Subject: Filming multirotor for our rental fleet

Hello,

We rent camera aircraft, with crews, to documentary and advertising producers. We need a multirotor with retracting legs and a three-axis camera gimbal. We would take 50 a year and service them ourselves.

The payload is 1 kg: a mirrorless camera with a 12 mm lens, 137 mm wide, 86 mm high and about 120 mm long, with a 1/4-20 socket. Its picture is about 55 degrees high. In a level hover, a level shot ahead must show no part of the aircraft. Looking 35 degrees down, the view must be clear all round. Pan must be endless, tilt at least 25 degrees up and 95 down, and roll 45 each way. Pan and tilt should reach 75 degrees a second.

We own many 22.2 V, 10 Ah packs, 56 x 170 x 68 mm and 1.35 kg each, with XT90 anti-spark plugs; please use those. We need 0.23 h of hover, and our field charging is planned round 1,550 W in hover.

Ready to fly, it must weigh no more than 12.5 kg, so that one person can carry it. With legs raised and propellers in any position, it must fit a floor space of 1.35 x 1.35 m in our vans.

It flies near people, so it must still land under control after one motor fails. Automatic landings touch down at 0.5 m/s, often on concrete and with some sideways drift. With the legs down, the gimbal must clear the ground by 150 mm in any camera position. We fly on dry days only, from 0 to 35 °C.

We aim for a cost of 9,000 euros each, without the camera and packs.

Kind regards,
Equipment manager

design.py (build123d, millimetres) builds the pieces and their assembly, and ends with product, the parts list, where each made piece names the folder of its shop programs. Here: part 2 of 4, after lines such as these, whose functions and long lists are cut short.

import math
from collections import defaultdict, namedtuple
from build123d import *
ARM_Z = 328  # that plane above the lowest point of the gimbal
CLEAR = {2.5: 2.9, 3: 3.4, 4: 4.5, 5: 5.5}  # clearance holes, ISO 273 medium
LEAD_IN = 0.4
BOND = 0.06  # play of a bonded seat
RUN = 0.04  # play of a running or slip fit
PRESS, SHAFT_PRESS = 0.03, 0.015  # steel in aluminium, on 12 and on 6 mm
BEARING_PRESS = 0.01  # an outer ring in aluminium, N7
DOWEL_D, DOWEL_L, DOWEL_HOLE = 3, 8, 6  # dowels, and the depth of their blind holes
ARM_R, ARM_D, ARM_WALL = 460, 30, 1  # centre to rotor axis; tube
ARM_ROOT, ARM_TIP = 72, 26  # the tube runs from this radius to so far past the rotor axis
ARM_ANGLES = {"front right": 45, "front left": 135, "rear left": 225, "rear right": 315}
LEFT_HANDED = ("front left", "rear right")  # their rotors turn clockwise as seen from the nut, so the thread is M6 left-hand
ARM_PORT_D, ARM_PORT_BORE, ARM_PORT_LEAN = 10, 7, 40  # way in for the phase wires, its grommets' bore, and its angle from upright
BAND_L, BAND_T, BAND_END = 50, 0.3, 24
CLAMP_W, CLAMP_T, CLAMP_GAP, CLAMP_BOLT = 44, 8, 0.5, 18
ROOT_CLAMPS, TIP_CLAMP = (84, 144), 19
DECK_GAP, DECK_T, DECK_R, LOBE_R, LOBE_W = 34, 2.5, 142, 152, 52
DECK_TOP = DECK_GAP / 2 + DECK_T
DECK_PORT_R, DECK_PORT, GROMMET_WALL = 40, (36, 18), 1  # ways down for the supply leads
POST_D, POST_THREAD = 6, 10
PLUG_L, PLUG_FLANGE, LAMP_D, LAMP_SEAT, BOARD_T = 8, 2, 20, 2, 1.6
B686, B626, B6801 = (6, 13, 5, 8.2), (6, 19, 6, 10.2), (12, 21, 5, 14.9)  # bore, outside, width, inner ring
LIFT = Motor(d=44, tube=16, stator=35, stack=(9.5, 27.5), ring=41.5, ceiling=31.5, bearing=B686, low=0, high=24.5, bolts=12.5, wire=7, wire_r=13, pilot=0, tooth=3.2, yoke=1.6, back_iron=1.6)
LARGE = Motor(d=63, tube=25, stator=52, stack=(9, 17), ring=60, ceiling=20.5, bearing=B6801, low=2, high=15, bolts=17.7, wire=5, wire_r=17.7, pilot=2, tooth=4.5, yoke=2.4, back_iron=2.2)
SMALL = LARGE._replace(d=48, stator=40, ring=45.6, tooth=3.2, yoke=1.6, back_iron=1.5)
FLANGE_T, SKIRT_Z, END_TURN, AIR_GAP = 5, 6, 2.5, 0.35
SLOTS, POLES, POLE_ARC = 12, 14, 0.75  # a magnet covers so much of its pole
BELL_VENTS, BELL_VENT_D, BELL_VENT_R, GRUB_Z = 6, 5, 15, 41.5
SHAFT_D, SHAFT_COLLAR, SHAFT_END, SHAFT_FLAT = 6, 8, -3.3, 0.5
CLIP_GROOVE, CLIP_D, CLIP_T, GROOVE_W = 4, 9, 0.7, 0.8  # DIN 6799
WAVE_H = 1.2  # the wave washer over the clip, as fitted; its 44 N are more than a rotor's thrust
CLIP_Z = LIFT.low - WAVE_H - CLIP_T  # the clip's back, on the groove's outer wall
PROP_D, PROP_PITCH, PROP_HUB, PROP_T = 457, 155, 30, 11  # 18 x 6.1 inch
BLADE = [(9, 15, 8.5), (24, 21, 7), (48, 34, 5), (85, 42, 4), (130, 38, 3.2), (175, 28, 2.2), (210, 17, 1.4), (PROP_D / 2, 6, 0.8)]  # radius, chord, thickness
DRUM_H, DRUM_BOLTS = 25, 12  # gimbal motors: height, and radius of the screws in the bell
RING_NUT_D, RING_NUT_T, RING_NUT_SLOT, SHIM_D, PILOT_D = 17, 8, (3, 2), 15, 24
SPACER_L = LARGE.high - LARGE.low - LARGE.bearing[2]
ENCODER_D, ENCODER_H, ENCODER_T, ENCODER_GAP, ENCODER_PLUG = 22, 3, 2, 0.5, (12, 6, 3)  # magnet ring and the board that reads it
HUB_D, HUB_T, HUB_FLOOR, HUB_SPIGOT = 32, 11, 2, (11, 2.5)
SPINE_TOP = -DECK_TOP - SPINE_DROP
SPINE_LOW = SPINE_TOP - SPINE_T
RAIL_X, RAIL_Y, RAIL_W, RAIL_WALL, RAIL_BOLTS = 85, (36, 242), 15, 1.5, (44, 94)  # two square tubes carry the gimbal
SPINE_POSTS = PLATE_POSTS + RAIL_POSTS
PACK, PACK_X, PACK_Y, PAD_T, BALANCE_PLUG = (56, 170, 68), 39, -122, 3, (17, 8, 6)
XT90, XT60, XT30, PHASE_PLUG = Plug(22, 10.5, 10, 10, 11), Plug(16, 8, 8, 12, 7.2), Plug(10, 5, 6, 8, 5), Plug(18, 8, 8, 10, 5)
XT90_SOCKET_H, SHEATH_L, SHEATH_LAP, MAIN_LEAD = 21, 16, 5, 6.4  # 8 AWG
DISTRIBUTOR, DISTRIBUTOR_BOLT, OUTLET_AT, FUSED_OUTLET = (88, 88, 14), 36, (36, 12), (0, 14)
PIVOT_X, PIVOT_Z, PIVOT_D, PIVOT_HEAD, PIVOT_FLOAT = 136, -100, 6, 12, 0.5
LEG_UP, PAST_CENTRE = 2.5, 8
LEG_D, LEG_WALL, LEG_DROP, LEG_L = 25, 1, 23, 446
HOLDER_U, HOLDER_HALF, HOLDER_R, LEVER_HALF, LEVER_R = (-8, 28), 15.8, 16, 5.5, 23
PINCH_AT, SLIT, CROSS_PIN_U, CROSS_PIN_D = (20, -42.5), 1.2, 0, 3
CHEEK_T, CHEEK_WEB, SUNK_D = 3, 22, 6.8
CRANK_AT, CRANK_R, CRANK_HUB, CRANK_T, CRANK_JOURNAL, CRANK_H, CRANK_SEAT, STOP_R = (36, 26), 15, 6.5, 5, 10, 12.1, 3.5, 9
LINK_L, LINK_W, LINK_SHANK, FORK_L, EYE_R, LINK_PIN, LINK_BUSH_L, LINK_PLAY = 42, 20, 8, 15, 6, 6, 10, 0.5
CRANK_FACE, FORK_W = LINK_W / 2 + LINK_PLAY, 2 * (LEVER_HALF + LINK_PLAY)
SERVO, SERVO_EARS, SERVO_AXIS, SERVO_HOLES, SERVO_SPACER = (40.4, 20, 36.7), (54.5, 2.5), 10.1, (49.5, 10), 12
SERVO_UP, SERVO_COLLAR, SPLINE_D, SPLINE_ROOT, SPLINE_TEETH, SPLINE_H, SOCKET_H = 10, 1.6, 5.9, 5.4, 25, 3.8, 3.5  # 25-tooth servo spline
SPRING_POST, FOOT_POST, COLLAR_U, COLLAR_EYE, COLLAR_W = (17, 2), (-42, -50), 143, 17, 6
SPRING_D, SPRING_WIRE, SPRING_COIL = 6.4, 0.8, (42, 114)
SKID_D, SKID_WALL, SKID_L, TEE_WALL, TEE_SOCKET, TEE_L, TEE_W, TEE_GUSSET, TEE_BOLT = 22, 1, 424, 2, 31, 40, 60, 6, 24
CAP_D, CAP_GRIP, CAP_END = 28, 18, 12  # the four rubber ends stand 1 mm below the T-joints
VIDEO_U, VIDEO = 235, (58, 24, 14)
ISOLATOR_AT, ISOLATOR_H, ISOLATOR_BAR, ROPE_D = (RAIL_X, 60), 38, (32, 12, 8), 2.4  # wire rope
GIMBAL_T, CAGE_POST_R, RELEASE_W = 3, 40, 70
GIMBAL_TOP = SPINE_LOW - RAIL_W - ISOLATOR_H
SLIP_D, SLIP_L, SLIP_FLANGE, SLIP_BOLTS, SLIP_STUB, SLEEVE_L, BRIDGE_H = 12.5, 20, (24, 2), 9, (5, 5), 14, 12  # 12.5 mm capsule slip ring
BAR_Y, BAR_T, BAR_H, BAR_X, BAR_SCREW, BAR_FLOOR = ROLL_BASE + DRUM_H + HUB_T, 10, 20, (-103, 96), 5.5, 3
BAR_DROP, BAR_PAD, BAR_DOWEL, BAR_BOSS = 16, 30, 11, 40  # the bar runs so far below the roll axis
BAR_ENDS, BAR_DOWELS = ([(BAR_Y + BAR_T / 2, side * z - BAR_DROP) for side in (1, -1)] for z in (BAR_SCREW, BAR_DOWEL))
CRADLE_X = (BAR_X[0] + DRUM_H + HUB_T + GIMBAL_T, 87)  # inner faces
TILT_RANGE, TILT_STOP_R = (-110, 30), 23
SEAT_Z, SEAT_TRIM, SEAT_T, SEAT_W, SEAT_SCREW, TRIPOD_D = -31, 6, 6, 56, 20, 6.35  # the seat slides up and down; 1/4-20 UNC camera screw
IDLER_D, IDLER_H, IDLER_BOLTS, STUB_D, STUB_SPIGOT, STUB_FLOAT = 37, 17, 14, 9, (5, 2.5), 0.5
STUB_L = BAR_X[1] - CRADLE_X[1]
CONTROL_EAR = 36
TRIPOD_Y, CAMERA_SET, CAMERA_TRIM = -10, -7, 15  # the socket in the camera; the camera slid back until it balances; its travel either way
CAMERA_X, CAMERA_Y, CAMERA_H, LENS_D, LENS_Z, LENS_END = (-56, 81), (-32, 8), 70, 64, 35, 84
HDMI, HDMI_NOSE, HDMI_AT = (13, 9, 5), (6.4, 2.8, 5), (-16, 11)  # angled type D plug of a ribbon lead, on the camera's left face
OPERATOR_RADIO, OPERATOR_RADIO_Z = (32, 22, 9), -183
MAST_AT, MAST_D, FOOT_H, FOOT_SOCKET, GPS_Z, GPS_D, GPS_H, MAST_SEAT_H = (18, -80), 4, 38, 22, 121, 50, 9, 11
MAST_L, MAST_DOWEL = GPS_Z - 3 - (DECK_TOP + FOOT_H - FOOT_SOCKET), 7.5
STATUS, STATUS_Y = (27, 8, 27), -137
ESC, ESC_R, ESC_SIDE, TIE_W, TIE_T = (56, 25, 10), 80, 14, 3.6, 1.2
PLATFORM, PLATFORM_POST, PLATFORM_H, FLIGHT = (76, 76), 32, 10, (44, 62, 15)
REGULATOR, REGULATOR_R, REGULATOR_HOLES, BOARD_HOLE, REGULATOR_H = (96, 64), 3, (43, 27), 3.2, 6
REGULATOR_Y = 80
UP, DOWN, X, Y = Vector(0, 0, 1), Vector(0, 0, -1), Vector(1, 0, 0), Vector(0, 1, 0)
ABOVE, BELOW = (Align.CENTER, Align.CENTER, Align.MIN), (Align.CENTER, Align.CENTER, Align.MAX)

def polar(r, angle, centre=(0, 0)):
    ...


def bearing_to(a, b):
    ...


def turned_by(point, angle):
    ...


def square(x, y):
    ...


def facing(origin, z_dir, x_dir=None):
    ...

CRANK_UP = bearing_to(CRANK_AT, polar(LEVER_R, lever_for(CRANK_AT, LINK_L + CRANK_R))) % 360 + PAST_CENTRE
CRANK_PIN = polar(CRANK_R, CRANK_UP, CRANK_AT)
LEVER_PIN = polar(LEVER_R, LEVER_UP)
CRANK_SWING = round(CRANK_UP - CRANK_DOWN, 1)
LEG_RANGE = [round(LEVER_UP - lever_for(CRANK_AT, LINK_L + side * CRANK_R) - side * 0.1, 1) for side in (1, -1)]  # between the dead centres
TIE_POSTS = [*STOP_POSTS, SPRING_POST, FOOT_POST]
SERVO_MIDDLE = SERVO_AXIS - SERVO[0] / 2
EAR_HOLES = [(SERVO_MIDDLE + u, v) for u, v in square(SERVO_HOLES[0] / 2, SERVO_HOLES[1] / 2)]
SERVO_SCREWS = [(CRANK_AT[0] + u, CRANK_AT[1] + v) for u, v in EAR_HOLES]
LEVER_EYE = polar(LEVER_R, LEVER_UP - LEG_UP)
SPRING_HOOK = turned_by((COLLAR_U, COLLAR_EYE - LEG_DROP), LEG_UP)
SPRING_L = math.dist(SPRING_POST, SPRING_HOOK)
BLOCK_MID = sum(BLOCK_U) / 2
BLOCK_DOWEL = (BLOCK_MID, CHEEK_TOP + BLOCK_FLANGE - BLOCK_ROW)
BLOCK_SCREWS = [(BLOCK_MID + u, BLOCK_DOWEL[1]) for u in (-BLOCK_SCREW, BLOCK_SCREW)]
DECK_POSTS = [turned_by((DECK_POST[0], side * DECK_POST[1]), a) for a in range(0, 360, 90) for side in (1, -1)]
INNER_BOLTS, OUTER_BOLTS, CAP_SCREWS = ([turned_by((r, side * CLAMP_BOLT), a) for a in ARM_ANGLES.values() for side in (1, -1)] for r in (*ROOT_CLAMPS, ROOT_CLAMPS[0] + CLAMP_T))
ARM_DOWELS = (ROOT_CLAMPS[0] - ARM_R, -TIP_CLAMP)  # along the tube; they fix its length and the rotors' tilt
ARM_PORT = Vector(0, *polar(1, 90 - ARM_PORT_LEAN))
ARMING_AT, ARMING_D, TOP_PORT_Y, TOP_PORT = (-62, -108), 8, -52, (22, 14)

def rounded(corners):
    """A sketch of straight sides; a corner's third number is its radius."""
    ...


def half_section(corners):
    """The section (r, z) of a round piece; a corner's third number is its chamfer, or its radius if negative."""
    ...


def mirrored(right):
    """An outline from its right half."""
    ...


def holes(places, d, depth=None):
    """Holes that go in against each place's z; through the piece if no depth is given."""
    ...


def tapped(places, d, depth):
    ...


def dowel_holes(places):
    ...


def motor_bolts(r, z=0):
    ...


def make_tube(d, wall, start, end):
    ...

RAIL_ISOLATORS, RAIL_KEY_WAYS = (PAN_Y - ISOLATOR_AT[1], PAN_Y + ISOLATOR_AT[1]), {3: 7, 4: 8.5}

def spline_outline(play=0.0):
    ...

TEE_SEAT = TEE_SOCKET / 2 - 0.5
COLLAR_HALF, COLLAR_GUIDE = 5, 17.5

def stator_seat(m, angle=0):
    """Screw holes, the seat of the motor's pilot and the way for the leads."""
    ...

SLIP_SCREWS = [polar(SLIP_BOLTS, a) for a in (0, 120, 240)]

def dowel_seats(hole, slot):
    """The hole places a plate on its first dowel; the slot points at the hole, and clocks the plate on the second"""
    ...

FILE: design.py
def yoke_arm(r):
    """Its x is the gimbal's y. Two dowels set it on the crossbar, so that both ends of the tilt axis are in line."""
    top, bottom = BAR_PAD / 2 - BAR_DROP, -BAR_PAD / 2 - BAR_DROP
    with BuildSketch() as arm:
        Circle(r)
        add(rounded([(BAR_Y, top, 2), (BAR_Y, bottom, 2), (BAR_Y + 16, bottom, 10), (0, -BAR_H / 2), (0, BAR_H / 2), (BAR_Y + 16, top, 10)]))
        fillet([v for v in arm.vertices() if abs(math.hypot(v.X, v.Y) - r) < 0.01 and v.X < 0], 10)
        with Locations(*BAR_ENDS):
            Circle(CLEAR[3] / 2, mode=Mode.SUBTRACT)
    return arm.sketch


def make_motor_arm():
    with BuildPart() as arm:
        extrude(yoke_arm(SMALL.d / 2), GIMBAL_T)
        stator_seat(SMALL, 180)
        dowel_seats(*BAR_DOWELS)
    return arm.part


IDLER_SCREWS, IDLER_DOWELS = ([polar(IDLER_BOLTS, a) for a in angles] for angles in ((0, 120, 240), (90, 270)))


def make_idler_arm():
    """The cradle's stop pin swings between its two lugs."""
    with BuildPart() as arm:
        extrude(yoke_arm(IDLER_D / 2 + 0.5), GIMBAL_T)
        with BuildSketch():
            for angle, side in zip(TILT_RANGE, (-1, 1)):
                with Locations(Rot(0, 0, 90 + angle) * Pos(TILT_STOP_R - 4, side * (POST_D / 2 + 3.5))):
                    RectangleRounded(16, 7, 2)
        extrude(amount=GIMBAL_T)
        holes([(0, 0)], 17)
        holes(IDLER_SCREWS, CLEAR[3])
        dowel_seats(*BAR_DOWELS)
        dowel_seats(*IDLER_DOWELS)
    return arm.part


def make_idler_housing():
    _, outside, width, _ = B626
    r, seat = IDLER_D / 2, (outside - BEARING_PRESS) / 2
    with BuildPart() as housing:
        revolve(half_section([(seat, 0, LEAD_IN), (r, 0, LEAD_IN), (r, 11, -3), (8, IDLER_H, -10), (0, IDLER_H), (0, width + 4), (seat - 1.5, width + 4), (seat - 1.5, width), (seat, width)]), Axis.Z)
        tapped([facing((*p, 0), DOWN) for p in IDLER_SCREWS], 3, 6)
        dowel_holes([facing((*p, 0), DOWN) for p in IDLER_DOWELS])
    return housing.part


def make_idler_stub():
    """Its spigot sits in the cradle's side; its journal may slide in the bearing, so the tilt motor alone sets the cradle endwise."""
    bore, _, width, _ = B626
    spigot, end, shoulder = (STUB_SPIGOT[0] - RUN) / 2, -STUB_SPIGOT[1], STUB_L - STUB_FLOAT
    with BuildPart() as stub:
        revolve(half_section([(0, end), (spigot, end, 0.3), (spigot, 0), (STUB_D / 2, 0, LEAD_IN), (STUB_D / 2, shoulder), (bore / 2, shoulder), (bore / 2, STUB_L + width, LEAD_IN), (0, STUB_L + width)]), Axis.Z)
        tapped([facing((0, 0, end), DOWN)], 3, 8)
    return stub.part


def cradle_side():
    """The seat is screwed tight last, at the height where the camera balances, so its slots also take up what the sides are out of line."""
    row = SEAT_Z - SEAT_T / 2
    with BuildSketch() as side:
        add(rounded(mirrored([(SEAT_W / 2, row - SEAT_TRIM - 6, 3), (SEAT_W / 2, row + SEAT_TRIM + 2, 8), (17, 0, 30), (13, TILT_STOP_R + 6, 10)])))
        with Locations((0, row + 6)):
            SlotOverall(26, 12, mode=Mode.SUBTRACT)
        with Locations((SEAT_SCREW, row), (-SEAT_SCREW, row)):
            SlotCenterToCenter(2 * SEAT_TRIM, CLEAR[3], rotation=90, mode=Mode.SUBTRACT)
    return side.sketch


def make_driven_side():
    with BuildPart() as side:
        extrude(cradle_side(), GIMBAL_T)
        holes(motor_bolts(DRUM_BOLTS), CLEAR[3])
        holes([(0, 0)], HUB_SPIGOT[0])
    return side.part


def make_idler_side():
    with BuildPart() as side:
        extrude(cradle_side(), GIMBAL_T)
        holes([(0, 0)], STUB_SPIGOT[0])
        holes([(0, TILT_STOP_R)], CLEAR[3])
    return side.part


def make_camera_seat():
    left, right = CRADLE_X
    with BuildPart() as seat:
        with BuildSketch():
            with Locations(((left + right) / 2, 0)):
                RectangleRounded(right - left, SEAT_W, 1)
            with Locations((0, TRIPOD_Y + CAMERA_SET)):  # the camera slides in this slot until it balances
                SlotCenterToCenter(2 * CAMERA_TRIM, 18, rotation=90)
                SlotCenterToCenter(2 * CAMERA_TRIM, TRIPOD_D + 0.4, rotation=90, mode=Mode.SUBTRACT)
            with Locations((-31, 0)):
                RectangleRounded(36, 34, 6, mode=Mode.SUBTRACT)
            with Locations((46, 0)):
                RectangleRounded(54, 20, 6, mode=Mode.SUBTRACT)
        extrude(amount=-SEAT_T)
        tapped([facing((x, y, -SEAT_T / 2), (x, 0, 0)) for x in CRADLE_X for y in (SEAT_SCREW, -SEAT_SCREW)], 3, 8)
    return seat.part


# ---------------------------------------------------------------- Avionics mounts
def make_platform():
    with BuildPart() as plate:
        with BuildSketch():
            RectangleRounded(*PLATFORM, 6)
        extrude(amount=DECK_T)
        holes(square(PLATFORM_POST, PLATFORM_POST), CLEAR[3])
    return plate.part


def make_controller_pad():
    with BuildPart() as pad:
        with BuildSketch():
            RectangleRounded(FLIGHT[0] - 4, FLIGHT[1] - 4, 4)
        extrude(amount=PAD_T)
    return pad.part


def make_mast_foot():
    with BuildPart() as foot:
        revolve(half_section([(0, 0), (11, 0, LEAD_IN), (11, 3), (5, 6), (5, 14), (3.5, FOOT_H, LEAD_IN), (0, FOOT_H)]), Axis.Z)
        holes([(0, 0, FOOT_H)], MAST_D + 0.1, FOOT_SOCKET)
        tapped([facing((0, 0, 0), DOWN)], 4, 8)
        holes([(-MAST_DOWEL, 0)], DOWEL_D)  # its dowel keeps the compass's heading
    return foot.part


def make_mast():
    with BuildPart() as mast:
        Cylinder(MAST_D / 2, MAST_L, align=ABOVE)
    return mast.part


def make_mast_seat():
    with BuildPart() as seat:
        revolve(half_section([(0, -MAST_SEAT_H), (3.5, -MAST_SEAT_H, LEAD_IN), (3.5, -4), (12, -1.5), (12, 0, 0.3), (0, 0)]), Axis.Z)
        holes([facing((0, 0, -MAST_SEAT_H), DOWN)], MAST_D + 0.1, MAST_SEAT_H - 3)
    return seat.part


def make_regulator_board():
    with BuildPart() as board:
        with BuildSketch():
            RectangleRounded(*REGULATOR, REGULATOR_R)
        extrude(amount=BOARD_T)
        holes(square(*REGULATOR_HOLES), BOARD_HOLE)
    return board.part


# ---------------------------------------------------------------- Bought parts
def make_cap_screw(d, length):
    head, key = {2.5: (4.5, 2), 3: (5.5, 2.5), 5: (8.5, 4)}[d]
    with BuildPart() as screw:
        revolve(half_section([(0, -length), (d / 2, -length, 0.3), (d / 2, 0), (head / 2, 0), (head / 2, d, 0.3), (0, d)]), Axis.Z)
        with BuildSketch(Plane.XY.offset(d)):
            RegularPolygon(key / 2, 6, major_radius=False)
        extrude(amount=-0.55 * d, mode=Mode.SUBTRACT)
    return screw.part


def make_button_screw(d, length):
    head, height, key = {3: (5.7, 1.65, 2), 4: (7.6, 2.2, 2.5)}[d]
    with BuildPart() as screw:
        revolve(half_section([(0, -length), (d / 2, -length, 0.3), (d / 2, 0), (head / 2, 0), (head / 2, 0.3 * height), (0.27 * head, height), (0, height)]), Axis.Z)
        with BuildSketch(Plane.XY.offset(height)):
            RegularPolygon(key / 2, 6, major_radius=False)
        extrude(amount=-0.6 * height, mode=Mode.SUBTRACT)
    return screw.part


def make_sunk_screw(length):
    with BuildPart() as screw:
        revolve(half_section([(0, -length), (1.5, -length, 0.3), (1.5, -1.86), (3.36, 0), (0, 0)]), Axis.Z)
        with BuildSketch():
            RegularPolygon(1, 6, major_radius=False)
        extrude(amount=-1.1, mode=Mode.SUBTRACT)
    return screw.part


def make_pin(d, length):
    with BuildPart() as pin:
        revolve(half_section([(0, 0), (d / 2, 0, d / 10), (d / 2, length, d / 10), (0, length)]), Axis.Z)
    return pin.part


def make_grub_screw(length):
    with BuildPart() as screw:
        revolve(half_section([(0, -length), (1.5, -length, 0.35), (1.5, 0), (0, 0)]), Axis.Z)
        with BuildSketch():
            RegularPolygon(0.75, 6, major_radius=False)
        extrude(amount=-2, mode=Mode.SUBTRACT)
    return screw.part


def make_stud(length):
    with BuildPart() as stud:
        revolve(half_section([(0, -length), (1.5, -length, 0.3), (1.5, 0, 0.3), (0, 0)]), Axis.Z)
    return stud.part


def make_lock_nut(d):
    flats, height, collar = {3: (5.5, 2.4, 4), 4: (7, 3.2, 5)}[d]
    with BuildPart() as nut:
        with BuildSketch():
            RegularPolygon(flats / 2, 6, major_radius=False)
        extrude(amount=height)
        Cylinder(flats / 2 - 0.2, collar, align=ABOVE)
        holes([(0, 0)], d)
    return nut.part


def make_ring(bore, outside, height):
    with BuildPart() as ring:
        Cylinder(outside / 2, height, align=ABOVE)
        if bore:
            holes([(0, 0)], bore)
    return ring.part


def make_inner_ring(bearing):
    bore, _, width, inner = bearing
    return make_ring(bore, inner, width)


def make_outer_ring(bearing):
    """With its balls and shields."""
    _, outside, width, inner = bearing
    with BuildPart() as ring:
        revolve(half_section([(inner / 2 + 0.05, 0.3), (outside / 2 - 1.2, 0.3), (outside / 2 - 1.2, 0), (outside / 2, 0, 0.2), (outside / 2, width, 0.2), (outside / 2 - 1.2, width),
                              (outside / 2 - 1.2, width - 0.3), (inner / 2 + 0.05, width - 0.3)]), Axis.Z)
    return ring.part


def make_clip():
    with BuildPart() as clip:
        with BuildSketch():
            Circle(CLIP_D / 2)
            Circle(CLIP_GROOVE / 2, mode=Mode.SUBTRACT)
            Polygon((0, -1.7), (CLIP_D / 2, -1.9), (CLIP_D / 2, 1.9), (0, 1.7), align=None, mode=Mode.SUBTRACT)
        extrude(amount=CLIP_T)
    return clip.part


def make_bush(bore, length, flange):
    with BuildPart() as bush:
        revolve(half_section([(bore / 2, 1 - length), (bore / 2 + 1, 1 - length, LEAD_IN), (bore / 2 + 1, 0), (flange / 2, 0), (flange / 2, 1), (bore / 2, 1)]), Axis.Z)
    return bush.part


def make_stator(m):
    """Laminated teeth with their shoes, each with its coil."""
    (low, high), yoke, tip = m.stack, m.tube / 2 + m.yoke, m.stator / 2
    pitch = 2 * math.pi / SLOTS
    with BuildPart() as stator:
        with BuildSketch(Plane.XY.offset(low)):
            Circle(tip)
            Circle(tip - 1, mode=Mode.SUBTRACT)
            with PolarLocations(tip, SLOTS, start_angle=180 / SLOTS):
                Rectangle(4, 1.6, mode=Mode.SUBTRACT)
            with PolarLocations((yoke + tip) / 2 - 0.5, SLOTS):
                Rectangle(tip - yoke, m.tooth)
            Circle(yoke)
            Circle(m.tube / 2, mode=Mode.SUBTRACT)
        extrude(amount=high - low)
        with BuildSketch(Plane.XY.offset(low - END_TURN)):
            for k in range(SLOTS):
                add(rounded([(r, side * (r * pitch / 2 - 0.4)) for r, side in ((yoke + 0.3, -1), (tip - 1.8, -1), (tip - 1.8, 1), (yoke + 0.3, 1))]), rotation=k * 360 / SLOTS)
        extrude(amount=high - low + 2 * END_TURN)
    return stator.part


def make_magnet_ring(m):
    low, high = m.stack
    outside, inside = (m.ring - BOND) / 2, m.stator / 2 + AIR_GAP
    with BuildPart() as ring:
        with BuildSketch(Plane.XY.offset(low - 0.5)):
            Circle(outside - m.back_iron / 2)
            with PolarLocations(inside, POLES):
                Rectangle(10, (1 - POLE_ARC) * 2 * math.pi * inside / POLES, mode=Mode.SUBTRACT)
            Circle(outside - m.back_iron, mode=Mode.INTERSECT)
            Circle(inside, mode=Mode.SUBTRACT)
        extrude(amount=high - low + 1)
        with Locations((0, 0, low - 0.5)):
            add(make_ring(2 * (outside - m.back_iron), 2 * outside, high - low + 1))
    return ring.part


def make_propeller(hand):
    """hand 1 lifts when it turns anticlockwise, seen from above."""
    with BuildPart() as blade:
        sections = []
        for r, chord, thick in BLADE:
            twist = min(math.degrees(math.atan(PROP_PITCH / (2 * math.pi * r))), 0.55 * r)
            back = [(-0.6, 0.03), (-0.25, 0.42), (0.1, 0.6), (0.33, 0.36), (0.4, 0), (0.3, -0.3), (0, -0.38), (-0.3, -0.24), (-0.6, -0.12)]
            points = [(r, hand * y, PROP_T / 2 - 0.5 + z) for y, z in (turned_by((c * chord, t * thick), twist) for c, t in back)]
            sections.append(Face(Wire([Edge.make_spline([Vector(p) for p in points], parameters=list(range(len(points)))), Edge.make_line(points[-1], points[0])])))
        loft(sections)
    with BuildPart() as propeller:
        Cylinder(PROP_HUB / 2, PROP_T, align=ABOVE)
        with PolarLocations(0, 2):
            add(blade.part)
        holes([(0, 0)], SHAFT_D + RUN)
    return propeller.part


def make_case(size, radius=2):
    with BuildPart() as case:
        with BuildSketch():
            RectangleRounded(*size[:2], radius)
        extrude(amount=size[2])
        chamfer(case.faces().sort_by(Axis.Z)[-1].edges(), 0.8)
    return case.part


def plug_outline(plug, less=0.0):
    x, y, key = plug.width / 2 - less, plug.thick / 2 - less, plug.thick / 5
    return rounded([(-x, -y), (x - key, -y), (x, key - y), (x, y - key), (x - key, y), (-x, y)])  # two cut corners key it


def socket_for(plug, *mouths):
    for mouth in mouths:
        extrude(mouth * plug_outline(plug, 1), -plug.nose, mode=Mode.SUBTRACT)


PHASE_SOCKET = facing((ESC[0] / 2, 0, ESC[2] / 2), X, Y)


def make_speed_controller():
    with BuildPart() as esc:
        add(make_case(ESC))
        with Locations((-3, 0, ESC[2])):  # heat sink
            with GridLocations(1, 4, 1, 5):
                Box(ESC[0] - 14, 2, 2.5, align=BELOW, mode=Mode.SUBTRACT)
        socket_for(PHASE_PLUG, PHASE_SOCKET)
    return esc.part


OUTLETS = [Rot(0, 0, a) * Pos(OUTLET_AT[0], side * OUTLET_AT[1], DISTRIBUTOR[2]) * Rot(0, 0, side * 90) for a in range(0, 360, 90) for side in (1, -1)]
REGULATOR_OUTLET = Pos(*FUSED_OUTLET, DISTRIBUTOR[2])


def make_distributor():
    """Closed all round; the four main leads are bolted under its lid, at the tail."""
    with BuildPart() as case:
        add(make_case(DISTRIBUTOR, 6))
        socket_for(XT60, *OUTLETS)
        socket_for(XT30, REGULATOR_OUTLET)
        holes([facing((*at, 0), DOWN) for at in square(DISTRIBUTOR_BOLT, DISTRIBUTOR_BOLT)], 3, 8)
    return case.part


def make_flight_controller():
    with BuildPart() as case:
        add(make_case(FLIGHT, 4))
        with Locations((0, -FLIGHT[1] / 2, FLIGHT[2] / 2), (0, FLIGHT[1] / 2, FLIGHT[2] / 2)):  # rows of keyed sockets
            with GridLocations(9, 1, 4, 1):
                Box(7, 4, 8, mode=Mode.SUBTRACT)
    return case.part


def make_radio(aerial):
    with BuildPart() as radio:
        add(make_case((24, 42, 12)))
        with Locations((0, 14, 12)):
            Cylinder(2.5, 8, align=ABOVE)
            Cylinder(1, aerial, align=ABOVE)
    return radio.part


def make_satellite_receiver():
    with BuildPart() as disc:
        revolve(half_section([(0, 0), (GPS_D / 2, 0, -2), (GPS_D / 2, GPS_H - 2, -4), (10, GPS_H, -30), (0, GPS_H)]), Axis.Z)
    return disc.part


def make_status_lamp():
    """Its window looks along +z."""
    with BuildPart() as lamp:
        add(make_case((STATUS[0], STATUS[2], STATUS[1]), 3.5))
        with Locations((0, 0, STATUS[1])):
            Cone(4, 6.5, 2, align=BELOW, mode=Mode.SUBTRACT)
    return lamp.part


def make_arming_switch():
    with BuildPart() as switch:
        revolve(half_section([(0, -14), (ARMING_D / 2, -14, LEAD_IN), (ARMING_D / 2, 0), (5.5, 0), (5.5, 2, 0.5), (3, 2), (3, 4, 0.5), (0, 4)]), Axis.Z)
    return switch.part


def make_switch_nut():
    with BuildPart() as nut:
        with BuildSketch():
            RegularPolygon(5, 6, major_radius=False)
        extrude(amount=2)
        holes([(0, 0)], ARMING_D)
    return nut.part


def make_grommet(port):
    """Lines a port in a deck, which lies on z = 0."""
    with BuildPart() as grommet:
        for z, height, more in ((-1, 1, 3), (0, DECK_T, 0), (DECK_T, 1, 3)):
            with BuildSketch(Plane.XY.offset(z)):
                SlotOverall(*[size + more for size in port], rotation=90)
                SlotOverall(*[size - 2 * GROMMET_WALL for size in port], rotation=90, mode=Mode.SUBTRACT)
            extrude(amount=height)
    return grommet.part


def make_arm_grommet():
    """As it sits in the arm's curved wall, with its bore along z."""
    r = ARM_D / 2
    with BuildPart() as grommet:
        with BuildSketch(Plane.YZ):
            Circle(r + 1)
            Circle(r - ARM_WALL - 1, mode=Mode.SUBTRACT)
        extrude(amount=r, both=True)
        Cylinder(ARM_PORT_D / 2 + 1.5, ARM_D, align=ABOVE, mode=Mode.INTERSECT)
        with BuildPart(mode=Mode.SUBTRACT):
            add(make_tube(ARM_D, ARM_WALL, -r, r))
            holes([(0, 0)], ARM_PORT_D)
        holes([(0, 0)], ARM_PORT_BORE)
    return grommet.part


def make_band(width, height, wide, thick, radius=0.5):
    """A strap or tie drawn round a rectangle, which lies in x and z from z = 0."""
    with BuildPart() as band:
        with BuildSketch(Plane.XZ):
            with Locations((0, height / 2)):
                RectangleRounded(width + 2 * thick, height + 2 * thick, radius + thick)
                Rectangle(width, height, mode=Mode.SUBTRACT)
        extrude(amount=wide / 2, both=True)
        with Locations((0, 0, height + thick)):  # head or buckle
            Box(6.4, wide + 2.4, 3, align=ABOVE)
    return band.part


def make_tube_tie(case, head=0):
    """Round a leg or the column, and the case that lies against it."""
    r, half, low = LEG_D / 2, case[1] / 2, -LEG_D / 2 - case[2]
    with BuildPart() as tie:
        with BuildSketch(Plane.YZ):
            for grow, mode in ((TIE_T, Mode.ADD), (0, Mode.SUBTRACT)):
                Circle(r + grow, mode=mode)
                Polygon((low - grow, -half - grow), (0, -r - grow), (0, r + grow), (low - grow, half + grow), align=None, mode=mode)
        extrude(amount=TIE_W / 2, both=True)
        with Locations(Rot(head, 0, 0) * facing((0, r + TIE_T / 2, 0), Y)):
            Box(6.2, 6.2, 5, align=ABOVE)
    return tie.part


def make_pack():
    with BuildPart() as pack:
        Box(*PACK, align=ABOVE)
        fillet(pack.edges(), 3)
    return pack.part


def make_xt90_socket():
    """Its mouth lies on z = 0."""
    with BuildPart() as socket:
        extrude(plug_outline(XT90), -XT90_SOCKET_H)
        socket_for(XT90, Pos())
    return socket.part


def make_plug(plug):
    with BuildPart() as body:
        extrude(plug_outline(plug), plug.grip)
        extrude(plug_outline(plug, 1 - PRESS / 2), -plug.nose)
        with Locations(*[(0, side * plug.thick / 2, z) for side in (1, -1) for z in (1.5, 3.5)]):  # finger grips
            Box(plug.width / 2, 1, 1, mode=Mode.SUBTRACT)
    return body.part


def make_xt90_sheath():
    """Covers the solder cups; the connector's back lies on z = 0."""
    with BuildPart() as sheath:
        with BuildSketch(Plane.XY.offset(-SHEATH_LAP)):
            RectangleRounded(XT90.width + 2, XT90.thick + 2, 1.5)
        extrude(amount=SHEATH_L)
        extrude(plug_outline(XT90, PRESS / 2), -SHEATH_LAP, mode=Mode.SUBTRACT)
        holes([(x, 0) for x in (XT90.poles / 2, -XT90.poles / 2)], MAIN_LEAD + 0.6)
    return sheath.part

def make_servo_case():
    """The ears' underside lies on z = 0, the output on the z axis."""
    with BuildPart() as case:
        with BuildSketch(Plane.XY.offset(SERVO_UP)):
            with Locations((SERVO_MIDDLE, 0)):
                RectangleRounded(*SERVO[:2], 1)
        extrude(amount=-SERVO[2])
        with BuildSketch():
            with Locations((SERVO_MIDDLE, 0)):
                RectangleRounded(SERVO_EARS[0], SERVO[1], 1.6)
        extrude(amount=SERVO_EARS[1])
        with Locations((0, 0, SERVO_UP), (-8, 0, SERVO_UP)):
            Cylinder(6.5, SERVO_COLLAR, align=ABOVE)
        holes([(0, 0, SERVO_UP + SERVO_COLLAR)], SPLINE_D + 0.1, 6)
        holes(EAR_HOLES, CLEAR[3])
    return case.part


def make_servo_output():
    collar = SERVO_UP + SERVO_COLLAR
    with BuildPart() as output:
        with Locations((0, 0, collar)):
            Cylinder(SPLINE_D / 2, 5.9, align=BELOW)
        with BuildSketch(Plane.XY.offset(collar)):
            Polygon(*spline_outline(), align=None)
        extrude(amount=SPLINE_H)
        holes([(0, 0, collar + SPLINE_H)], 3, 6)
    return output.part


def make_leg_spring():
    """A coil with a long leg, at its fitted length; one eye hangs on the tie post, the other on the collar's screw."""
    start, end = SPRING_COIL
    eyes = [(0, POST_D / 2), (SPRING_L, 1.5)]
    with BuildPart() as spring:
        with Locations(facing((start, 0, 0), X)):
            add(make_ring(SPRING_D - 2 * SPRING_WIRE, SPRING_D, end - start))
        for (x, r), coil in zip(eyes, SPRING_COIL):
            with Locations((x, 0)):
                Torus(r + SPRING_WIRE / 2, SPRING_WIRE / 2)
            way = math.copysign(1, coil - x)
            with Locations(facing((x + way * (r + SPRING_WIRE / 2), 0, 0), (way, 0, 0))):
                Cylinder(SPRING_WIRE / 2 - 0.02, abs(coil - x) - r, align=ABOVE)
            with Locations((coil + way * 0.3, 0, 0)):
                Box(SPRING_WIRE, SPRING_D - SPRING_WIRE, SPRING_WIRE)
    return spring.part


def make_skid_cap():
    bore = SKID_D / 2 - 0.2
    with BuildPart() as cap:
        revolve(half_section([(bore, -CAP_GRIP, 0.8), (CAP_D / 2, -CAP_GRIP, 1), (CAP_D / 2, CAP_END, -11), (0, CAP_END), (0, CAP_END - 4), (bore - 3, CAP_END - 4, -5), (bore - 3, 0), (bore, 0)]), Axis.Z)
    return cap.part


def make_video_transmitter():
    """Lies along x under the leg, with its SMA socket outward."""
    with BuildPart() as box:
        Box(VIDEO[0], VIDEO[2], VIDEO[1])
        fillet(box.edges().filter_by(Axis.X), 1.5)
        with Locations(facing((VIDEO[0] / 2, 0, 0), X)):
            Cylinder(3.175, 7, align=ABOVE)
    return box.part


AERIAL_L, AERIAL_LEAN = 74, 20


def make_cloverleaf():
    """SMA elbow, semi-rigid stem and three wire lobes."""
    stem = facing((13, 0, 0), (*polar(1, AERIAL_LEAN - 90), 0), UP)
    with BuildPart() as aerial:
        with Locations(facing((0, 0, 0), X)):
            Cylinder(4, 17, align=ABOVE)
        holes([facing((0, 0, 0), -X)], 6.35, 6)
        with Locations(stem):
            Cylinder(2.6, 12, align=ABOVE)
            Cylinder(1.2, AERIAL_L, align=ABOVE)
        with Locations(stem * Pos(0, 0, AERIAL_L)):
            Cylinder(2, 20, align=BELOW)
        with Locations(*[stem * Rot(0, 0, a) * Pos(7.5, 0, AERIAL_L - 1.5) * Rot(40, 0, 0) for a in (0, 120, 240)]):
            Torus(6.5, 0.5)
    return aerial.part


def make_isolator():
    height = ISOLATOR_BAR[2]
    with BuildPart() as isolator:
        with Locations((0, 0, height / 2), (0, 0, ISOLATOR_H - height / 2)):
            Box(*ISOLATOR_BAR)
        with Locations(*[facing((side * x, 0, ISOLATOR_H / 2), X, UP) for side in (1, -1) for x in (5, 9, 13)]):
            Torus((ISOLATOR_H - height) / 2, ROPE_D / 2)
        holes([(0, 0)], 4)
    return isolator.part


def make_slip_ring_case():
    """The flange's back lies on z = 0, the rotor looks down."""
    with BuildPart() as case:
        Cylinder(SLIP_FLANGE[0] / 2, SLIP_FLANGE[1], align=BELOW)
        Cylinder(SLIP_D / 2, SLIP_L, align=ABOVE)
        holes(SLIP_SCREWS, 2.8)
        holes([facing((0, 0, -SLIP_FLANGE[1]), DOWN)], SLIP_STUB[0] + BOND, SLIP_L - 2)
    return case.part


def make_slip_ring_rotor():
    with BuildPart() as rotor:
        with Locations((0, 0, -SLIP_FLANGE[1] - SLIP_STUB[1])):
            Cylinder(SLIP_STUB[0] / 2, SLIP_STUB[1] + SLIP_L - 2.1, align=ABOVE)
    return rotor.part


ENCODER_AT = ENCODER_D / 2 + ENCODER_GAP + ENCODER_PLUG[1] / 2 + 3


def make_encoder_board():
    """Lies under two of the motor's screws, beside the magnet ring."""
    with BuildPart() as board:
        with BuildSketch():
            with Locations((0, 17)):
                RectangleRounded(32, 16, 2)
            Circle(SMALL.d / 2 - 1, mode=Mode.INTERSECT)
            Circle(ENCODER_D / 2 + ENCODER_GAP, mode=Mode.SUBTRACT)
        extrude(amount=-ENCODER_T)
        with Locations((0, ENCODER_AT, -ENCODER_T)):  # keyed socket
            Box(*ENCODER_PLUG, align=BELOW)
        holes(motor_bolts(LARGE.bolts)[:2], CLEAR[3])
    return board.part


def make_operator_radio():
    """Lies along x against the column, with its aerial hanging down."""
    length, width, thick = OPERATOR_RADIO
    with BuildPart() as radio:
        Box(length, thick, width)
        fillet(radio.edges().filter_by(Axis.X), 1.5)
        with Locations(facing((-length / 2, 1.5, 0), -X)):
            Cylinder(2, 14, align=ABOVE)
    return radio.part


CONTROL = (80, 34, 12)


def make_gimbal_controller():
    with BuildPart() as case:
        with Locations((0, 0, 8)):
            add(make_case(CONTROL, 4))
        with Locations((CONTROL_EAR, 0), (-CONTROL_EAR, 0)):
            Cylinder(3.5, 8, align=ABOVE)
        holes([facing((x, 0, 0), DOWN) for x in (CONTROL_EAR, -CONTROL_EAR)], 3, 7)
    return case.part


def make_camera():
    """Stands on z = 0 with its lens along +y; the 1/4-20 socket lies under the lens axis."""
    (left, right), (back, front) = CAMERA_X, CAMERA_Y
    with BuildPart() as camera:
        extrude(Plane.XZ.offset(-front) * rounded([(left, 0, 4), (right, 0, 4), (right, CAMERA_H - 4, 9), (30, CAMERA_H + 3, 8), (17, CAMERA_H + 16, 6), (-17, CAMERA_H + 16, 6),
                                                   (-30, CAMERA_H + 2, 8), (left, CAMERA_H - 4, 10)]), front - back)
        fillet(camera.faces().sort_by(Axis.Y)[0].edges() + camera.faces().sort_by(Axis.Y)[-1].edges(), 3)
        with BuildSketch(Plane.XY.offset(1)):  # grip
            with Locations((right - 17, front + 4)):
                RectangleRounded(32, 38, 13)
        extrude(amount=CAMERA_H - 10)
        with Locations((43, -12, CAMERA_H - 4), (-38, -12, CAMERA_H - 6)):  # dials
            Cylinder(10, 16, align=ABOVE)
        with Locations((right - 17, front + 12, CAMERA_H - 9)):  # shutter button
            Cylinder(5, 3, align=ABOVE)
        with Locations((0, back - 1, CAMERA_H + 2)):  # eyecup
            Box(30, 8, 18)
        with Locations((-6, back - 1, 30)):  # screen
            Box(80, 3, 50)
        r, length = LENS_D / 2, LENS_END - front
        with Locations(facing((0, front - 1, LENS_Z), Y)):
            add(Solid.revolve(half_section([(0, 0), (r - 3, 0), (r - 3, 10), (r - 1, 12), (r - 1, 20), (r, 20), (r, 44), (r - 1, 44), (r - 1, 50), (r, 50), (r, length, 1), (r - 4, length),
                                            (r - 7, length - 6), (0, length - 3)]), 360, Axis.Z))
        holes([facing((0, TRIPOD_Y, 0), DOWN)], TRIPOD_D, 6)
        with Locations(facing((left, *HDMI_AT), -X, Y)):
            Box(*HDMI_NOSE, align=BELOW, mode=Mode.SUBTRACT)
    return camera.part


def make_hdmi_plug():
    """It goes in before the camera slides onto its seat, and passes the cradle's side by 3 mm."""
    with BuildPart() as plug:
        add(make_case(HDMI, 1))
        Box(*HDMI_NOSE, align=BELOW)
    return plug.part


def make_camera_screw():
    with BuildPart() as screw:
        revolve(half_section([(0, -SEAT_T - 4.5), (TRIPOD_D / 2, -SEAT_T - 4.5, 0.6), (TRIPOD_D / 2, 0), (8, 0), (8, 4, 0.6), (0, 4)]), Axis.Z)
        with Locations((0, 0, 4)):
            Box(20, 1.6, 3, mode=Mode.SUBTRACT)
    return screw.part


# ---------------------------------------------------------------- Where each copy stands, and in which order it goes in
# Every thread in metal without a lock nut, ring nuts and grub screws too, takes medium threadlocker, but for the spinner nuts, thumb nuts, balance slides and camera screw
# "glue" is epoxy on tubes and magnets, retaining compound on stators, silicone on the lamps and the drive sleeve, and foam tape under cased units
# "press" on an inner ring or a silicone liner is a light push fit, drawn size on size; on a dowel or plastic bush it is the maker's oversize, and on a plug the grip of its sprung contacts
AIR = Pos(0, 0, ARM_Z)
FLIP = Rot(180, 0, 0)
places, bodies, joins, joints, loops, drives, stops, springs, cables = defaultdict(list), defaultdict(list, frame=[]), [], [], [], [], [], [], []


def point(frame, *at):
    return [round(v, 3) for v in (frame * Pos(*at)).position]


def heading(frame, way):
    return [round(v, 5) for v in (frame * Pos(Vector(way).normalized())).position - frame.position]


def copy_of(piece, place, body):
    places[piece].append(place)
    bodies[body].append(f"{piece}-{len(places[piece])}")
    return bodies[body][-1]


class Steps(list):
    """A run of assembly steps. A piece comes in along `way`, in its own coordinates; a screw from its head's side."""

    def put(self, piece, *where, body="frame", way=UP, travel=60, join=(), in_place=None):
        names = [copy_of(piece, place, body) for place in where]
        for name, place in zip(names, where):
            joins.extend([name, other, how] for other, how in join)
            if name != names[0] and self[-1].get("from") == heading(place, way):
                self[-1]["put"].append(name)
            else:
                self.append({"put": [name], "in_place": in_place} if in_place else {"put": [name], "from": heading(place, way), "travel": travel})
        return names if len(names) > 1 else names[0]

    def unit(self, place, *parts, way=UP):
        """The fixed and the moving part of a bought unit, each as (piece, body)."""
        names = [copy_of(piece, place, body) for piece, body in parts]
        self.append({"put": names, "from": heading(place, way), "travel": 40})
        return names

    def group(self, name, steps, frame, way=UP, travel=200):
        self.extend([{"group": name, "steps": steps}, {"put": [f"@{name}"], "from": heading(frame, way), "travel": travel}])


def spots(frame, points, z=0, turn=Pos()):
    return [frame * Pos(*p[:2], z) * turn for p in points]


def hinge(name, on, frame, axis=UP, **words):
    joints.append({"name": name, "type": "hinge", "on": on, "moves": name, "at": point(frame, 0, 0, 0), "axis": heading(frame, axis), **words})


def motor_core(size, frame, fixed, moving, turn=0):
    """The base; and the bell with its magnets, as steps of its own."""
    steps, rotor = Steps(), Steps()
    base = steps.put(f"{size} base", frame, body=fixed)
    bell = rotor.put(f"{size} bell", frame * Rot(0, 0, turn), body=moving)
    magnets = rotor.put(f"{size} magnet ring", frame * Rot(0, 0, turn), body=moving, way=DOWN, join=[(bell, "glue")])
    return steps, rotor, base, bell, magnets


def ball_bearing(steps, size, place, way, housing, fixed, shaft, moving, slides=False):
    outer, inner = steps.unit(place, (f"Bearing {size} outer", fixed), (f"Bearing {size} inner", moving), way=way)
    joins.append([outer, housing, "press"])
    if not slides:
        joins.append([shaft, inner, "press"])


def lift_motor(name, frame, left):
    """The bell, with its magnets, shaft and grub screws, is balanced to G 2.5 with epoxy putty before it goes in"""
    steps, rotor, base, bell, magnets = motor_core("Lift motor", frame, "frame", name)
    shaft = rotor.put("Left-hand motor shaft" if left else "Lift motor shaft", frame, body=name, way=DOWN, join=[(bell, "press")])
    rotor.put("Grub screw M3x8", *[frame * facing((side * (SHAFT_D / 2 - SHAFT_FLAT + 8), 0, GRUB_Z), X * side) for side in (1, -1)], body=name)
    steps.put("Phase bush", frame * Pos(LIFT.wire_r, 0, -DECK_T), way=DOWN, join=[(base, "glue")])
    clip_bearing = Steps()
    ball_bearing(clip_bearing, 686, frame * Pos(0, 0, LIFT.low), DOWN, base, "frame", shaft, name, slides=True)
    ball_bearing(steps, 686, frame * Pos(0, 0, LIFT.high), UP, base, "frame", shaft, name)
    stator = steps.put("Lift motor stator", frame, join=[(base, "glue")])
    steps.group(f"{name} bell", rotor, frame)  # a sleeve anvil, centred in the empty seat, backs the inner ring and guides the shaft against the magnets' pull
    steps.extend(clip_bearing)  # pressed by its outer ring, with the base held by its flange in a collet
    steps.put("Wave washer", frame * Pos(0, 0, LIFT.low - WAVE_H), body=name, way=DOWN)
    steps.put("E-clip", frame * Pos(0, 0, CLIP_Z), body=name, way=-X, join=[(shaft, "snap")])
    drives.append({"joint": name, "by": [stator, magnets], "rated": 0.55, "peak": 0.9, "speed": 6000 * 6, "brake": False})
    return steps


def gimbal_motor(name, m, size, frame, fixed, rating, turn=0, plate=GIMBAL_T, bush="Lead bush"):
    """The shaft is pressed into the bare bell; the last bearing goes in over the spacer, pushed by both its rings."""
    steps, rotor, base, bell, magnets = motor_core(size, frame, fixed, name, turn)
    shaft = rotor.put("Hollow shaft", frame, body=name, join=[(bell, "press")])
    rotor.put("Shim ring", frame * Pos(0, 0, m.high + m.bearing[2]), body=name, way=DOWN)
    steps.put(bush, frame * Pos(m.wire_r, 0, -plate), body=fixed, way=DOWN, join=[(base, "glue")])
    ball_bearing(steps, 6801, frame * Pos(0, 0, m.high), UP, base, fixed, shaft, name)
    stator = steps.put(f"{size} stator", frame, body=fixed, join=[(base, "glue")])
    steps.group(f"{name} bell", rotor, frame)
    steps.put("Bearing spacer", frame * Pos(0, 0, m.high - SPACER_L), body=name, way=DOWN)
    ball_bearing(steps, 6801, frame * Pos(0, 0, m.low), DOWN, base, fixed, shaft, name)
    head = m.low - RING_NUT_T
    nut = steps.put("Ring nut", frame * Pos(0, 0, head), body=name, way=DOWN)
    steps.put("Encoder ring", frame * Pos(0, 0, min(head, -plate - ENCODER_T)), body=name, way=DOWN, join=[(nut, "glue")])  # it faces the whole edge of its board
    drives.append({"joint": name, "by": [stator, magnets], **dict(zip(("rated", "peak", "speed"), rating)), "brake": False})
    return steps, shaft


def stator_screws(steps, seat, body, plate=GIMBAL_T):
    """Four screws hold a gimbal motor on its plate, and two of them its encoder board."""
    bolts = motor_bolts(LARGE.bolts)
    steps.put(f"Button screw M3x{plate + FLANGE_T}", *spots(seat, bolts[2:], -plate, FLIP), body=body)
    steps.put("Encoder board", seat * Pos(0, 0, -plate), body=body, way=DOWN)
    steps.put(f"Button screw M3x{ENCODER_T + plate + FLANGE_T}", *spots(seat, bolts[:2], -plate - ENCODER_T, FLIP), body=body)


def clamp_half(steps, piece, frame, tube, way=Y):
    return steps.put(piece, frame * facing((0, 0, 0), X, -Y if piece == "Clamp base" else Y), way=way, join=[(tube, "clamp")])


def clamp_dowel(steps, frame, base, way):
    steps.put("Dowel", frame * Pos(0, 0, -DECK_GAP / 2), way=way, join=[(base, "press")])


def arm(name, angle):
    pod, steps = AIR * Rot(0, 0, angle) * Pos(ARM_R, 0, 0), Steps()
    tube = steps.put("Arm tube", pod)
    if "front" in name:
        steps.put("Nose sleeve", pod * facing((-BAND_END, 0, 0), -X), way=DOWN, travel=120, join=[(tube, "glue")])
    steps.put("Root bush", pod * facing((ARM_ROOT - ARM_R, 0, 0), -X), join=[(tube, "glue")])
    steps.put("Arm grommet", *[pod * facing((0, 0, 0), ARM_PORT * side, X) for side in (1, -1)], in_place="threaded")
    for x in (-TIP_CLAMP, TIP_CLAMP):
        _, base = (clamp_half(steps, half, pod * Pos(x, 0, 0), tube) for half in ("Clamp cap", "Clamp base"))
        if x in ARM_DOWELS:
            clamp_dowel(steps, pod * Pos(x, 0, 0), base, DOWN)
    for level, side in (("upper", pod), ("lower", pod * FLIP)):
        rotor, seat, mount = f"{name} {level} rotor", side * Pos(0, 0, DECK_TOP), Steps()
        mount.extend(lift_motor(rotor, seat * Rot(0, 0, 90), name in LEFT_HANDED))
        mount.put("Motor plate", seat * Pos(0, 0, -DECK_T), way=DOWN)
        mount.put("Button screw M3x8", *spots(seat, motor_bolts(LIFT.bolts), -DECK_T, FLIP))
        steps.group(f"{name} {level} motor", mount, side)
        hinge(rotor, "frame", Pos(seat.position))
    steps.put("Cap screw M3x25", *spots(pod, square(TIP_CLAMP, CLAMP_BOLT), DECK_TOP))
    steps.put("Button screw M3x8", *spots(pod, square(TIP_CLAMP, CLAMP_BOLT), -DECK_TOP, FLIP))
    tip = pod * facing((ARM_TIP, 0, 0), X, Y)
    plug = steps.put("Tip plug", tip, join=[(tube, "glue")])
    steps.put("Lamp board", tip * Pos(0, 0, PLUG_FLANGE - LAMP_SEAT - BOARD_T), join=[(plug, "glue")])
    steps.put("Red lens" if "front" in name else "Green lens", tip * Pos(0, 0, PLUG_FLANGE - LAMP_SEAT), join=[(plug, "glue")])
    return steps, tube


def deck():
    steps, floor, phase_plugs = Steps(), -DECK_GAP / 2, []
    plate = steps.put("Bottom deck", AIR * Pos(0, 0, -DECK_TOP))
    steps.put("Port grommet", *[AIR * Rot(0, 0, a) * Pos(DECK_PORT_R, 0, -DECK_TOP) for a in range(0, 360, 90)], in_place="threaded")
    steps.put("Deck post", *spots(AIR, DECK_POSTS, floor))
    steps.put("Button screw M3x8", *spots(AIR, DECK_POSTS, -DECK_TOP, FLIP))
    steps.put("Spine post", *spots(AIR, SPINE_POSTS, SPINE_TOP), way=DOWN)
    steps.put("Button screw M3x8", *spots(AIR, SPINE_POSTS, floor))
    for angle in range(0, 360, 90):
        bay = AIR * Rot(0, 0, angle) * Pos(ESC_R, 0, 0)
        pair = steps.put("Speed controller", *spots(bay, [(0, ESC_SIDE), (0, -ESC_SIDE)], floor), join=[(plate, "glue")])
        steps.put("Controller tie", bay * Pos(0, 0, -DECK_TOP) * Rot(0, 0, 90), join=[(other, "tie") for other in pair], in_place="tied")
        for controller, place in zip(pair, places["Speed controller"][-2:]):
            phase_plugs.append((controller, place * PHASE_SOCKET))
    for name, angle in ARM_ANGLES.items():
        roots = [AIR * Rot(0, 0, angle) * Pos(r, 0, 0) for r in ROOT_CLAMPS]
        limb, tube = arm(name, angle)
        bases = [clamp_half(steps, "Clamp base", root, tube, -Y) for root in roots]
        steps.put("Button screw M3x8", *[place for root in roots for place in spots(root, [(0, CLAMP_BOLT), (0, -CLAMP_BOLT)], -DECK_TOP, FLIP)])
        clamp_dowel(steps, roots[0], bases[0], UP)
        steps.group(f"{name} arm", limb, AIR)
        for root, cap in zip(roots, ("Root cap", "Clamp cap")):
            clamp_half(steps, cap, root, tube)
        steps.put("Cap screw M3x25", *spots(roots[0], [(0, CLAMP_BOLT), (0, -CLAMP_BOLT)], DECK_GAP / 2))
    for controller, socket in phase_plugs:
        steps.put("Phase plug", socket, join=[(controller, "press")])
    steps.put("Status lamp", AIR * facing((0, STATUS_Y + 4, floor + STATUS[2] / 2), -Y, X), join=[(plate, "glue")])
    steps.group("top deck", top_deck(), AIR)
    steps.put("Button screw M3x8", *spots(AIR, DECK_POSTS + CAP_SCREWS, DECK_TOP))
    bolts = sorted(OUTER_BOLTS, key=lambda p: abs(p[1]))
    by_hand = bolts[4:]
    steps.put("Cap screw M3x25", *spots(AIR, bolts[:4], DECK_TOP))
    steps.put("Stud M3x35", *spots(AIR, by_hand, DECK_TOP + 8))
    steps.put("Thumb nut", *spots(AIR, by_hand, DECK_TOP))
    return steps


FLIGHT_Z = DECK_TOP + PLATFORM_H + DECK_T + PAD_T
RECEIVER, TELEMETRY = AIR * Pos(0, 52, DECK_TOP) * Rot(0, 0, 90), AIR * Rot(0, 0, -45) * Pos(0, 114, DECK_TOP)


def top_deck():
    steps, corners = Steps(), square(PLATFORM_POST, PLATFORM_POST)
    plate = steps.put("Top deck", AIR * Pos(0, 0, DECK_GAP / 2))
    steps.put("Threaded spacer M3x10", *spots(AIR, corners, DECK_TOP))
    steps.put("Button screw M3x6", *spots(AIR, corners, DECK_GAP / 2, FLIP))
    platform = steps.put("Platform", AIR * Pos(0, 0, DECK_TOP + PLATFORM_H))
    steps.put("Button screw M3x6", *spots(AIR, corners, FLIGHT_Z - PAD_T))
    pad = steps.put("Controller pad", AIR * Pos(0, 0, FLIGHT_Z - PAD_T), join=[(platform, "glue")])
    steps.put("Flight controller", AIR * Pos(0, 0, FLIGHT_Z), join=[(pad, "glue")])
    steps.put("Control receiver", RECEIVER, join=[(plate, "glue")])
    steps.put("Telemetry radio", TELEMETRY, join=[(plate, "glue")])
    steps.put("Arming switch", AIR * Pos(*ARMING_AT, DECK_TOP))
    steps.put("Switch nut", AIR * Pos(*ARMING_AT, DECK_GAP / 2) * FLIP)
    steps.put("Top grommet", AIR * Pos(0, TOP_PORT_Y, DECK_GAP / 2) * Rot(0, 0, 90), in_place="threaded")
    mast = AIR * Pos(*MAST_AT, 0)
    foot = steps.put("Mast foot", mast * Pos(0, 0, DECK_TOP))
    steps.put("Button screw M4x8", mast * Pos(0, 0, DECK_GAP / 2) * FLIP)
    steps.put("Dowel", mast * Pos(-MAST_DOWEL, 0, DECK_GAP / 2 - 1), way=DOWN, join=[(foot, "press")])
    rod = steps.put("Mast", mast * Pos(0, 0, DECK_TOP + FOOT_H - FOOT_SOCKET), join=[(foot, "glue")])
    seat = steps.put("Mast seat", mast * Pos(0, 0, GPS_Z), join=[(rod, "glue")])
    steps.put("Satellite receiver", mast * Pos(0, 0, GPS_Z), join=[(seat, "glue")])
    return steps


def on_side(side, at, y=0, angle=0, z_dir=None):
    """A place in a retract's plane; x points along `angle`. Without z_dir, the piece's y is the plane's up."""
    u, v = polar(1, angle)
    return AIR * facing((side * (PIVOT_X + at[0]), y, PIVOT_Z + at[1]), z_dir or Y * -side, (side * u, 0, v))


def leg_frame(side):
    return on_side(side, (0, 0), 0, LEG_UP) * Pos(0, -LEG_DROP, 0)


def leg(side, name):
    steps, holder_at, axis = Steps(), on_side(side, (0, 0), 0, LEG_UP), leg_frame(side)
    holder = steps.put("Leg holder", holder_at, body=name)
    steps.put("Pivot bush", *[holder_at * turn * Pos(0, 0, HOLDER_HALF) for turn in (Pos(), FLIP)], body=name, join=[(holder, "press")])
    steps.put("Link bush", holder_at * Pos(*LEVER_EYE, -LINK_BUSH_L / 2), body=name, join=[(holder, "press")])
    tube = steps.put("Leg tube", axis, body=name, way=X, join=[(holder, "clamp")])
    steps.put("Cross pin", axis * Pos(CROSS_PIN_U, 0, -15), body=name, join=[(holder, "press")])
    steps.put("Cap screw M3x16", holder_at * Pos(*PINCH_AT, LEVER_HALF), body=name)
    steps.put("Lock nut M3", holder_at * Pos(*PINCH_AT, -LEVER_HALF) * FLIP, body=name)
    steps.put("Spring collar", axis * Pos(COLLAR_U, 0, 0), body=name, way=X, travel=320, join=[(tube, "clamp")])
    foot, skid_at = Steps(), axis * Pos(LEG_L, 0, 0)
    tee = foot.put("T-joint", skid_at, body=name)
    skid = foot.put("Skid", skid_at * Rot(0, 90, 0), body=name, way=X, travel=260, join=[(tee, "glue")])
    foot.put("Skid cap", *[skid_at * turn * Pos(0, 0, SKID_L / 2) for turn in (Pos(), FLIP)], body=name, join=[(skid, "press")])
    steps.group(f"{name} skid", foot, axis, X)
    joins.append([tee, tube, "glue"])
    steps.put("Button screw M3x35", skid_at * facing((-TEE_BOLT, -TEE_SEAT, 0), -Y), body=name)
    steps.put("Lock nut M3", skid_at * facing((-TEE_BOLT, TEE_SEAT, 0), Y), body=name)
    if side < 0:
        box = axis * Pos(VIDEO_U, -(LEG_D + VIDEO[2]) / 2, 0)
        transmitter = steps.put("Video transmitter", box, body=name, way=-Y)
        steps.put("Leg tie", *[axis * Pos(VIDEO_U + u, 0, 0) for u in (-23, 12)], body=name, join=[(transmitter, "tie"), (tube, "tie")], in_place="tied")
        steps.put("Cloverleaf aerial", box * Pos(VIDEO[0] / 2 + 1, 0, 0), body=name, way=X)
    return steps


INSIDE, OUTSIDE = DECK_GAP / 2, DECK_GAP / 2 + CHEEK_T  # the cheeks' faces
HANDS = {1: "right", -1: "left"}


def fore(side, at, y, angle=0):
    return on_side(side, at, y, angle, Y)


def aft(side, at, y, angle=0):
    return on_side(side, at, y, angle, -Y)


def both(place, points, y):
    return [place(side, at, y) for side in HANDS for at in points]


def cheek(end):
    """With its two crank bushes; its countersinks look inward."""
    steps = Steps()
    plate = steps.put("Cheek", AIR * facing((0, end * OUTSIDE, PIVOT_Z), Y * -end, X * end))
    steps.put("Crank bush", *both(aft if end > 0 else fore, [CRANK_AT], end * INSIDE), join=[(plate, "press")])
    return steps


def linkage(side, hand):
    """The leg with its link and both webs of its crank, pinned together on the bench."""
    name, crank, link, lean = f"{hand} leg", f"{hand} crank", f"{hand} link", bearing_to(LEVER_PIN, CRANK_PIN)
    steps, fork = leg(side, name), Steps()
    rod = fork.put("Link", fore(side, LEVER_PIN, 0, lean), body=link)
    fork.put("Link bush", fore(side, CRANK_PIN, 0), aft(side, CRANK_PIN, 0), body=link, join=[(rod, "press")])
    webs = [fork.put("Crank", fore(side, CRANK_AT, CRANK_FACE, CRANK_UP), body=crank)]
    pin = fork.put("Crank pin", aft(side, CRANK_PIN, 15), body=crank, join=[(webs[0], "press")])
    webs.append(fork.put("Idler crank", aft(side, CRANK_AT, -CRANK_FACE, CRANK_UP), body=crank, join=[(pin, "press")]))
    steps.group(link, fork, AIR, UP, 60)
    steps.put("Link pin", aft(side, LEVER_PIN, LINK_W / 2), body=link, join=[(rod, "press")])
    lowering = Y * side
    hinge(crank, "frame", Pos(fore(side, CRANK_AT, 0).position), lowering, range=[0, CRANK_SWING], lifted=True)
    hinge(link, crank, Pos(fore(side, CRANK_PIN, 0).position), lowering)
    hinge(name, "frame", Pos(fore(side, (0, 0), 0).position), lowering, range=LEG_RANGE, lifted=True)
    loops.append({"between": [link, name], "at": point(fore(side, LEVER_PIN, 0), 0, 0, 0), "axis": [0, 1, 0]})
    return steps, webs[0]


def retracts():
    """Both legs are built up on the front cheek, and shut in by the rear one."""
    steps, ears = cheek(1), OUTSIDE + SERVO_SPACER + SERVO_EARS[1]
    steps.put("Servo spacer", *both(fore, SERVO_SCREWS, OUTSIDE))
    steps.put("Countersunk screw M3x8", *both(aft, SERVO_SCREWS, INSIDE))
    for side, hand in HANDS.items():
        name, crank, block = f"{hand} leg", f"{hand} crank", Steps()
        seat = block.put("Retract block", AIR * Pos(side * (PIVOT_X + BLOCK_MID), 0, SPINE_LOW))
        block.put("Dowel", fore(side, BLOCK_DOWEL, OUTSIDE - DOWEL_L), aft(side, BLOCK_DOWEL, DOWEL_L - OUTSIDE), join=[(seat, "press")])
        steps.group(f"{hand} block", block, AIR, -Y)
        posts = steps.put("Deck post", *[aft(side, at, INSIDE) for at in TIE_POSTS])
        steps.put("Button screw M3x8", *[fore(side, at, OUTSIDE) for at in BLOCK_SCREWS + TIE_POSTS])
        servo = [copy_of("Servo case", aft(side, CRANK_AT, ears), "frame"), copy_of("Servo output", aft(side, CRANK_AT, ears, CRANK_UP), crank)]
        steps.append({"put": servo, "from": [0, 1, 0], "travel": 40})
        steps.put("Button screw M3x8", *[fore(side, at, ears) for at in SERVO_SCREWS])
        limb, web = linkage(side, hand)
        steps.group(name, limb, AIR, -Y)
        spring = steps.put("Leg spring", on_side(side, SPRING_POST, 0, bearing_to(SPRING_POST, SPRING_HOOK)), in_place="threaded")
        steps.put("Button screw M3x16", aft(side, SPRING_HOOK, -COLLAR_HALF), body=name)
        steps.put("Lock nut M3", fore(side, SPRING_HOOK, COLLAR_HALF, LEG_UP), body=name)
        steps.put("Button screw M3x10", aft(side, CRANK_AT, CRANK_FACE + CRANK_SEAT), body=crank)
        stops.extend({"joint": crank, "at": at, "between": [web, post]} for at, post in zip((0, CRANK_SWING), posts))
        springs.append({"copy": spring, "from": ["frame", point(fore(side, SPRING_POST, 0), 0, 0, 0)], "to": [name, point(fore(side, SPRING_HOOK, 0), 0, 0, 0)]})
        drives.append({"joint": crank, "by": servo, "rated": 1.1, "peak": 3.2, "speed": 40, "brake": False})
    steps.group("rear cheek", cheek(-1), AIR, -Y)
    steps.put("Button screw M3x8", *both(aft, BLOCK_SCREWS + TIE_POSTS, -OUTSIDE))
    for side in HANDS:
        pin = steps.put("Pivot pin", aft(side, (0, 0), -OUTSIDE))
        steps.put("E-clip", fore(side, (0, 0), OUTSIDE + PIVOT_FLOAT), way=-X, join=[(pin, "snap")])
    return steps


BOARD_Z = SPINE_TOP + REGULATOR_H
REGULATED, DISTRIBUTED = AIR * Pos(0, REGULATOR_Y, BOARD_Z), AIR * Pos(0, 0, SPINE_TOP)


def rail(x):
    steps, floor = Steps(), SPINE_LOW - RAIL_W
    steps.put("Rail", AIR * Pos(x, 0, floor + RAIL_W / 2))
    steps.put("Isolator", *[AIR * Pos(x, y, GIMBAL_TOP) for y in RAIL_ISOLATORS], way=DOWN)
    steps.put("Button screw M4x8", *[AIR * Pos(x, y, floor + RAIL_WALL) for y in RAIL_ISOLATORS])
    return steps
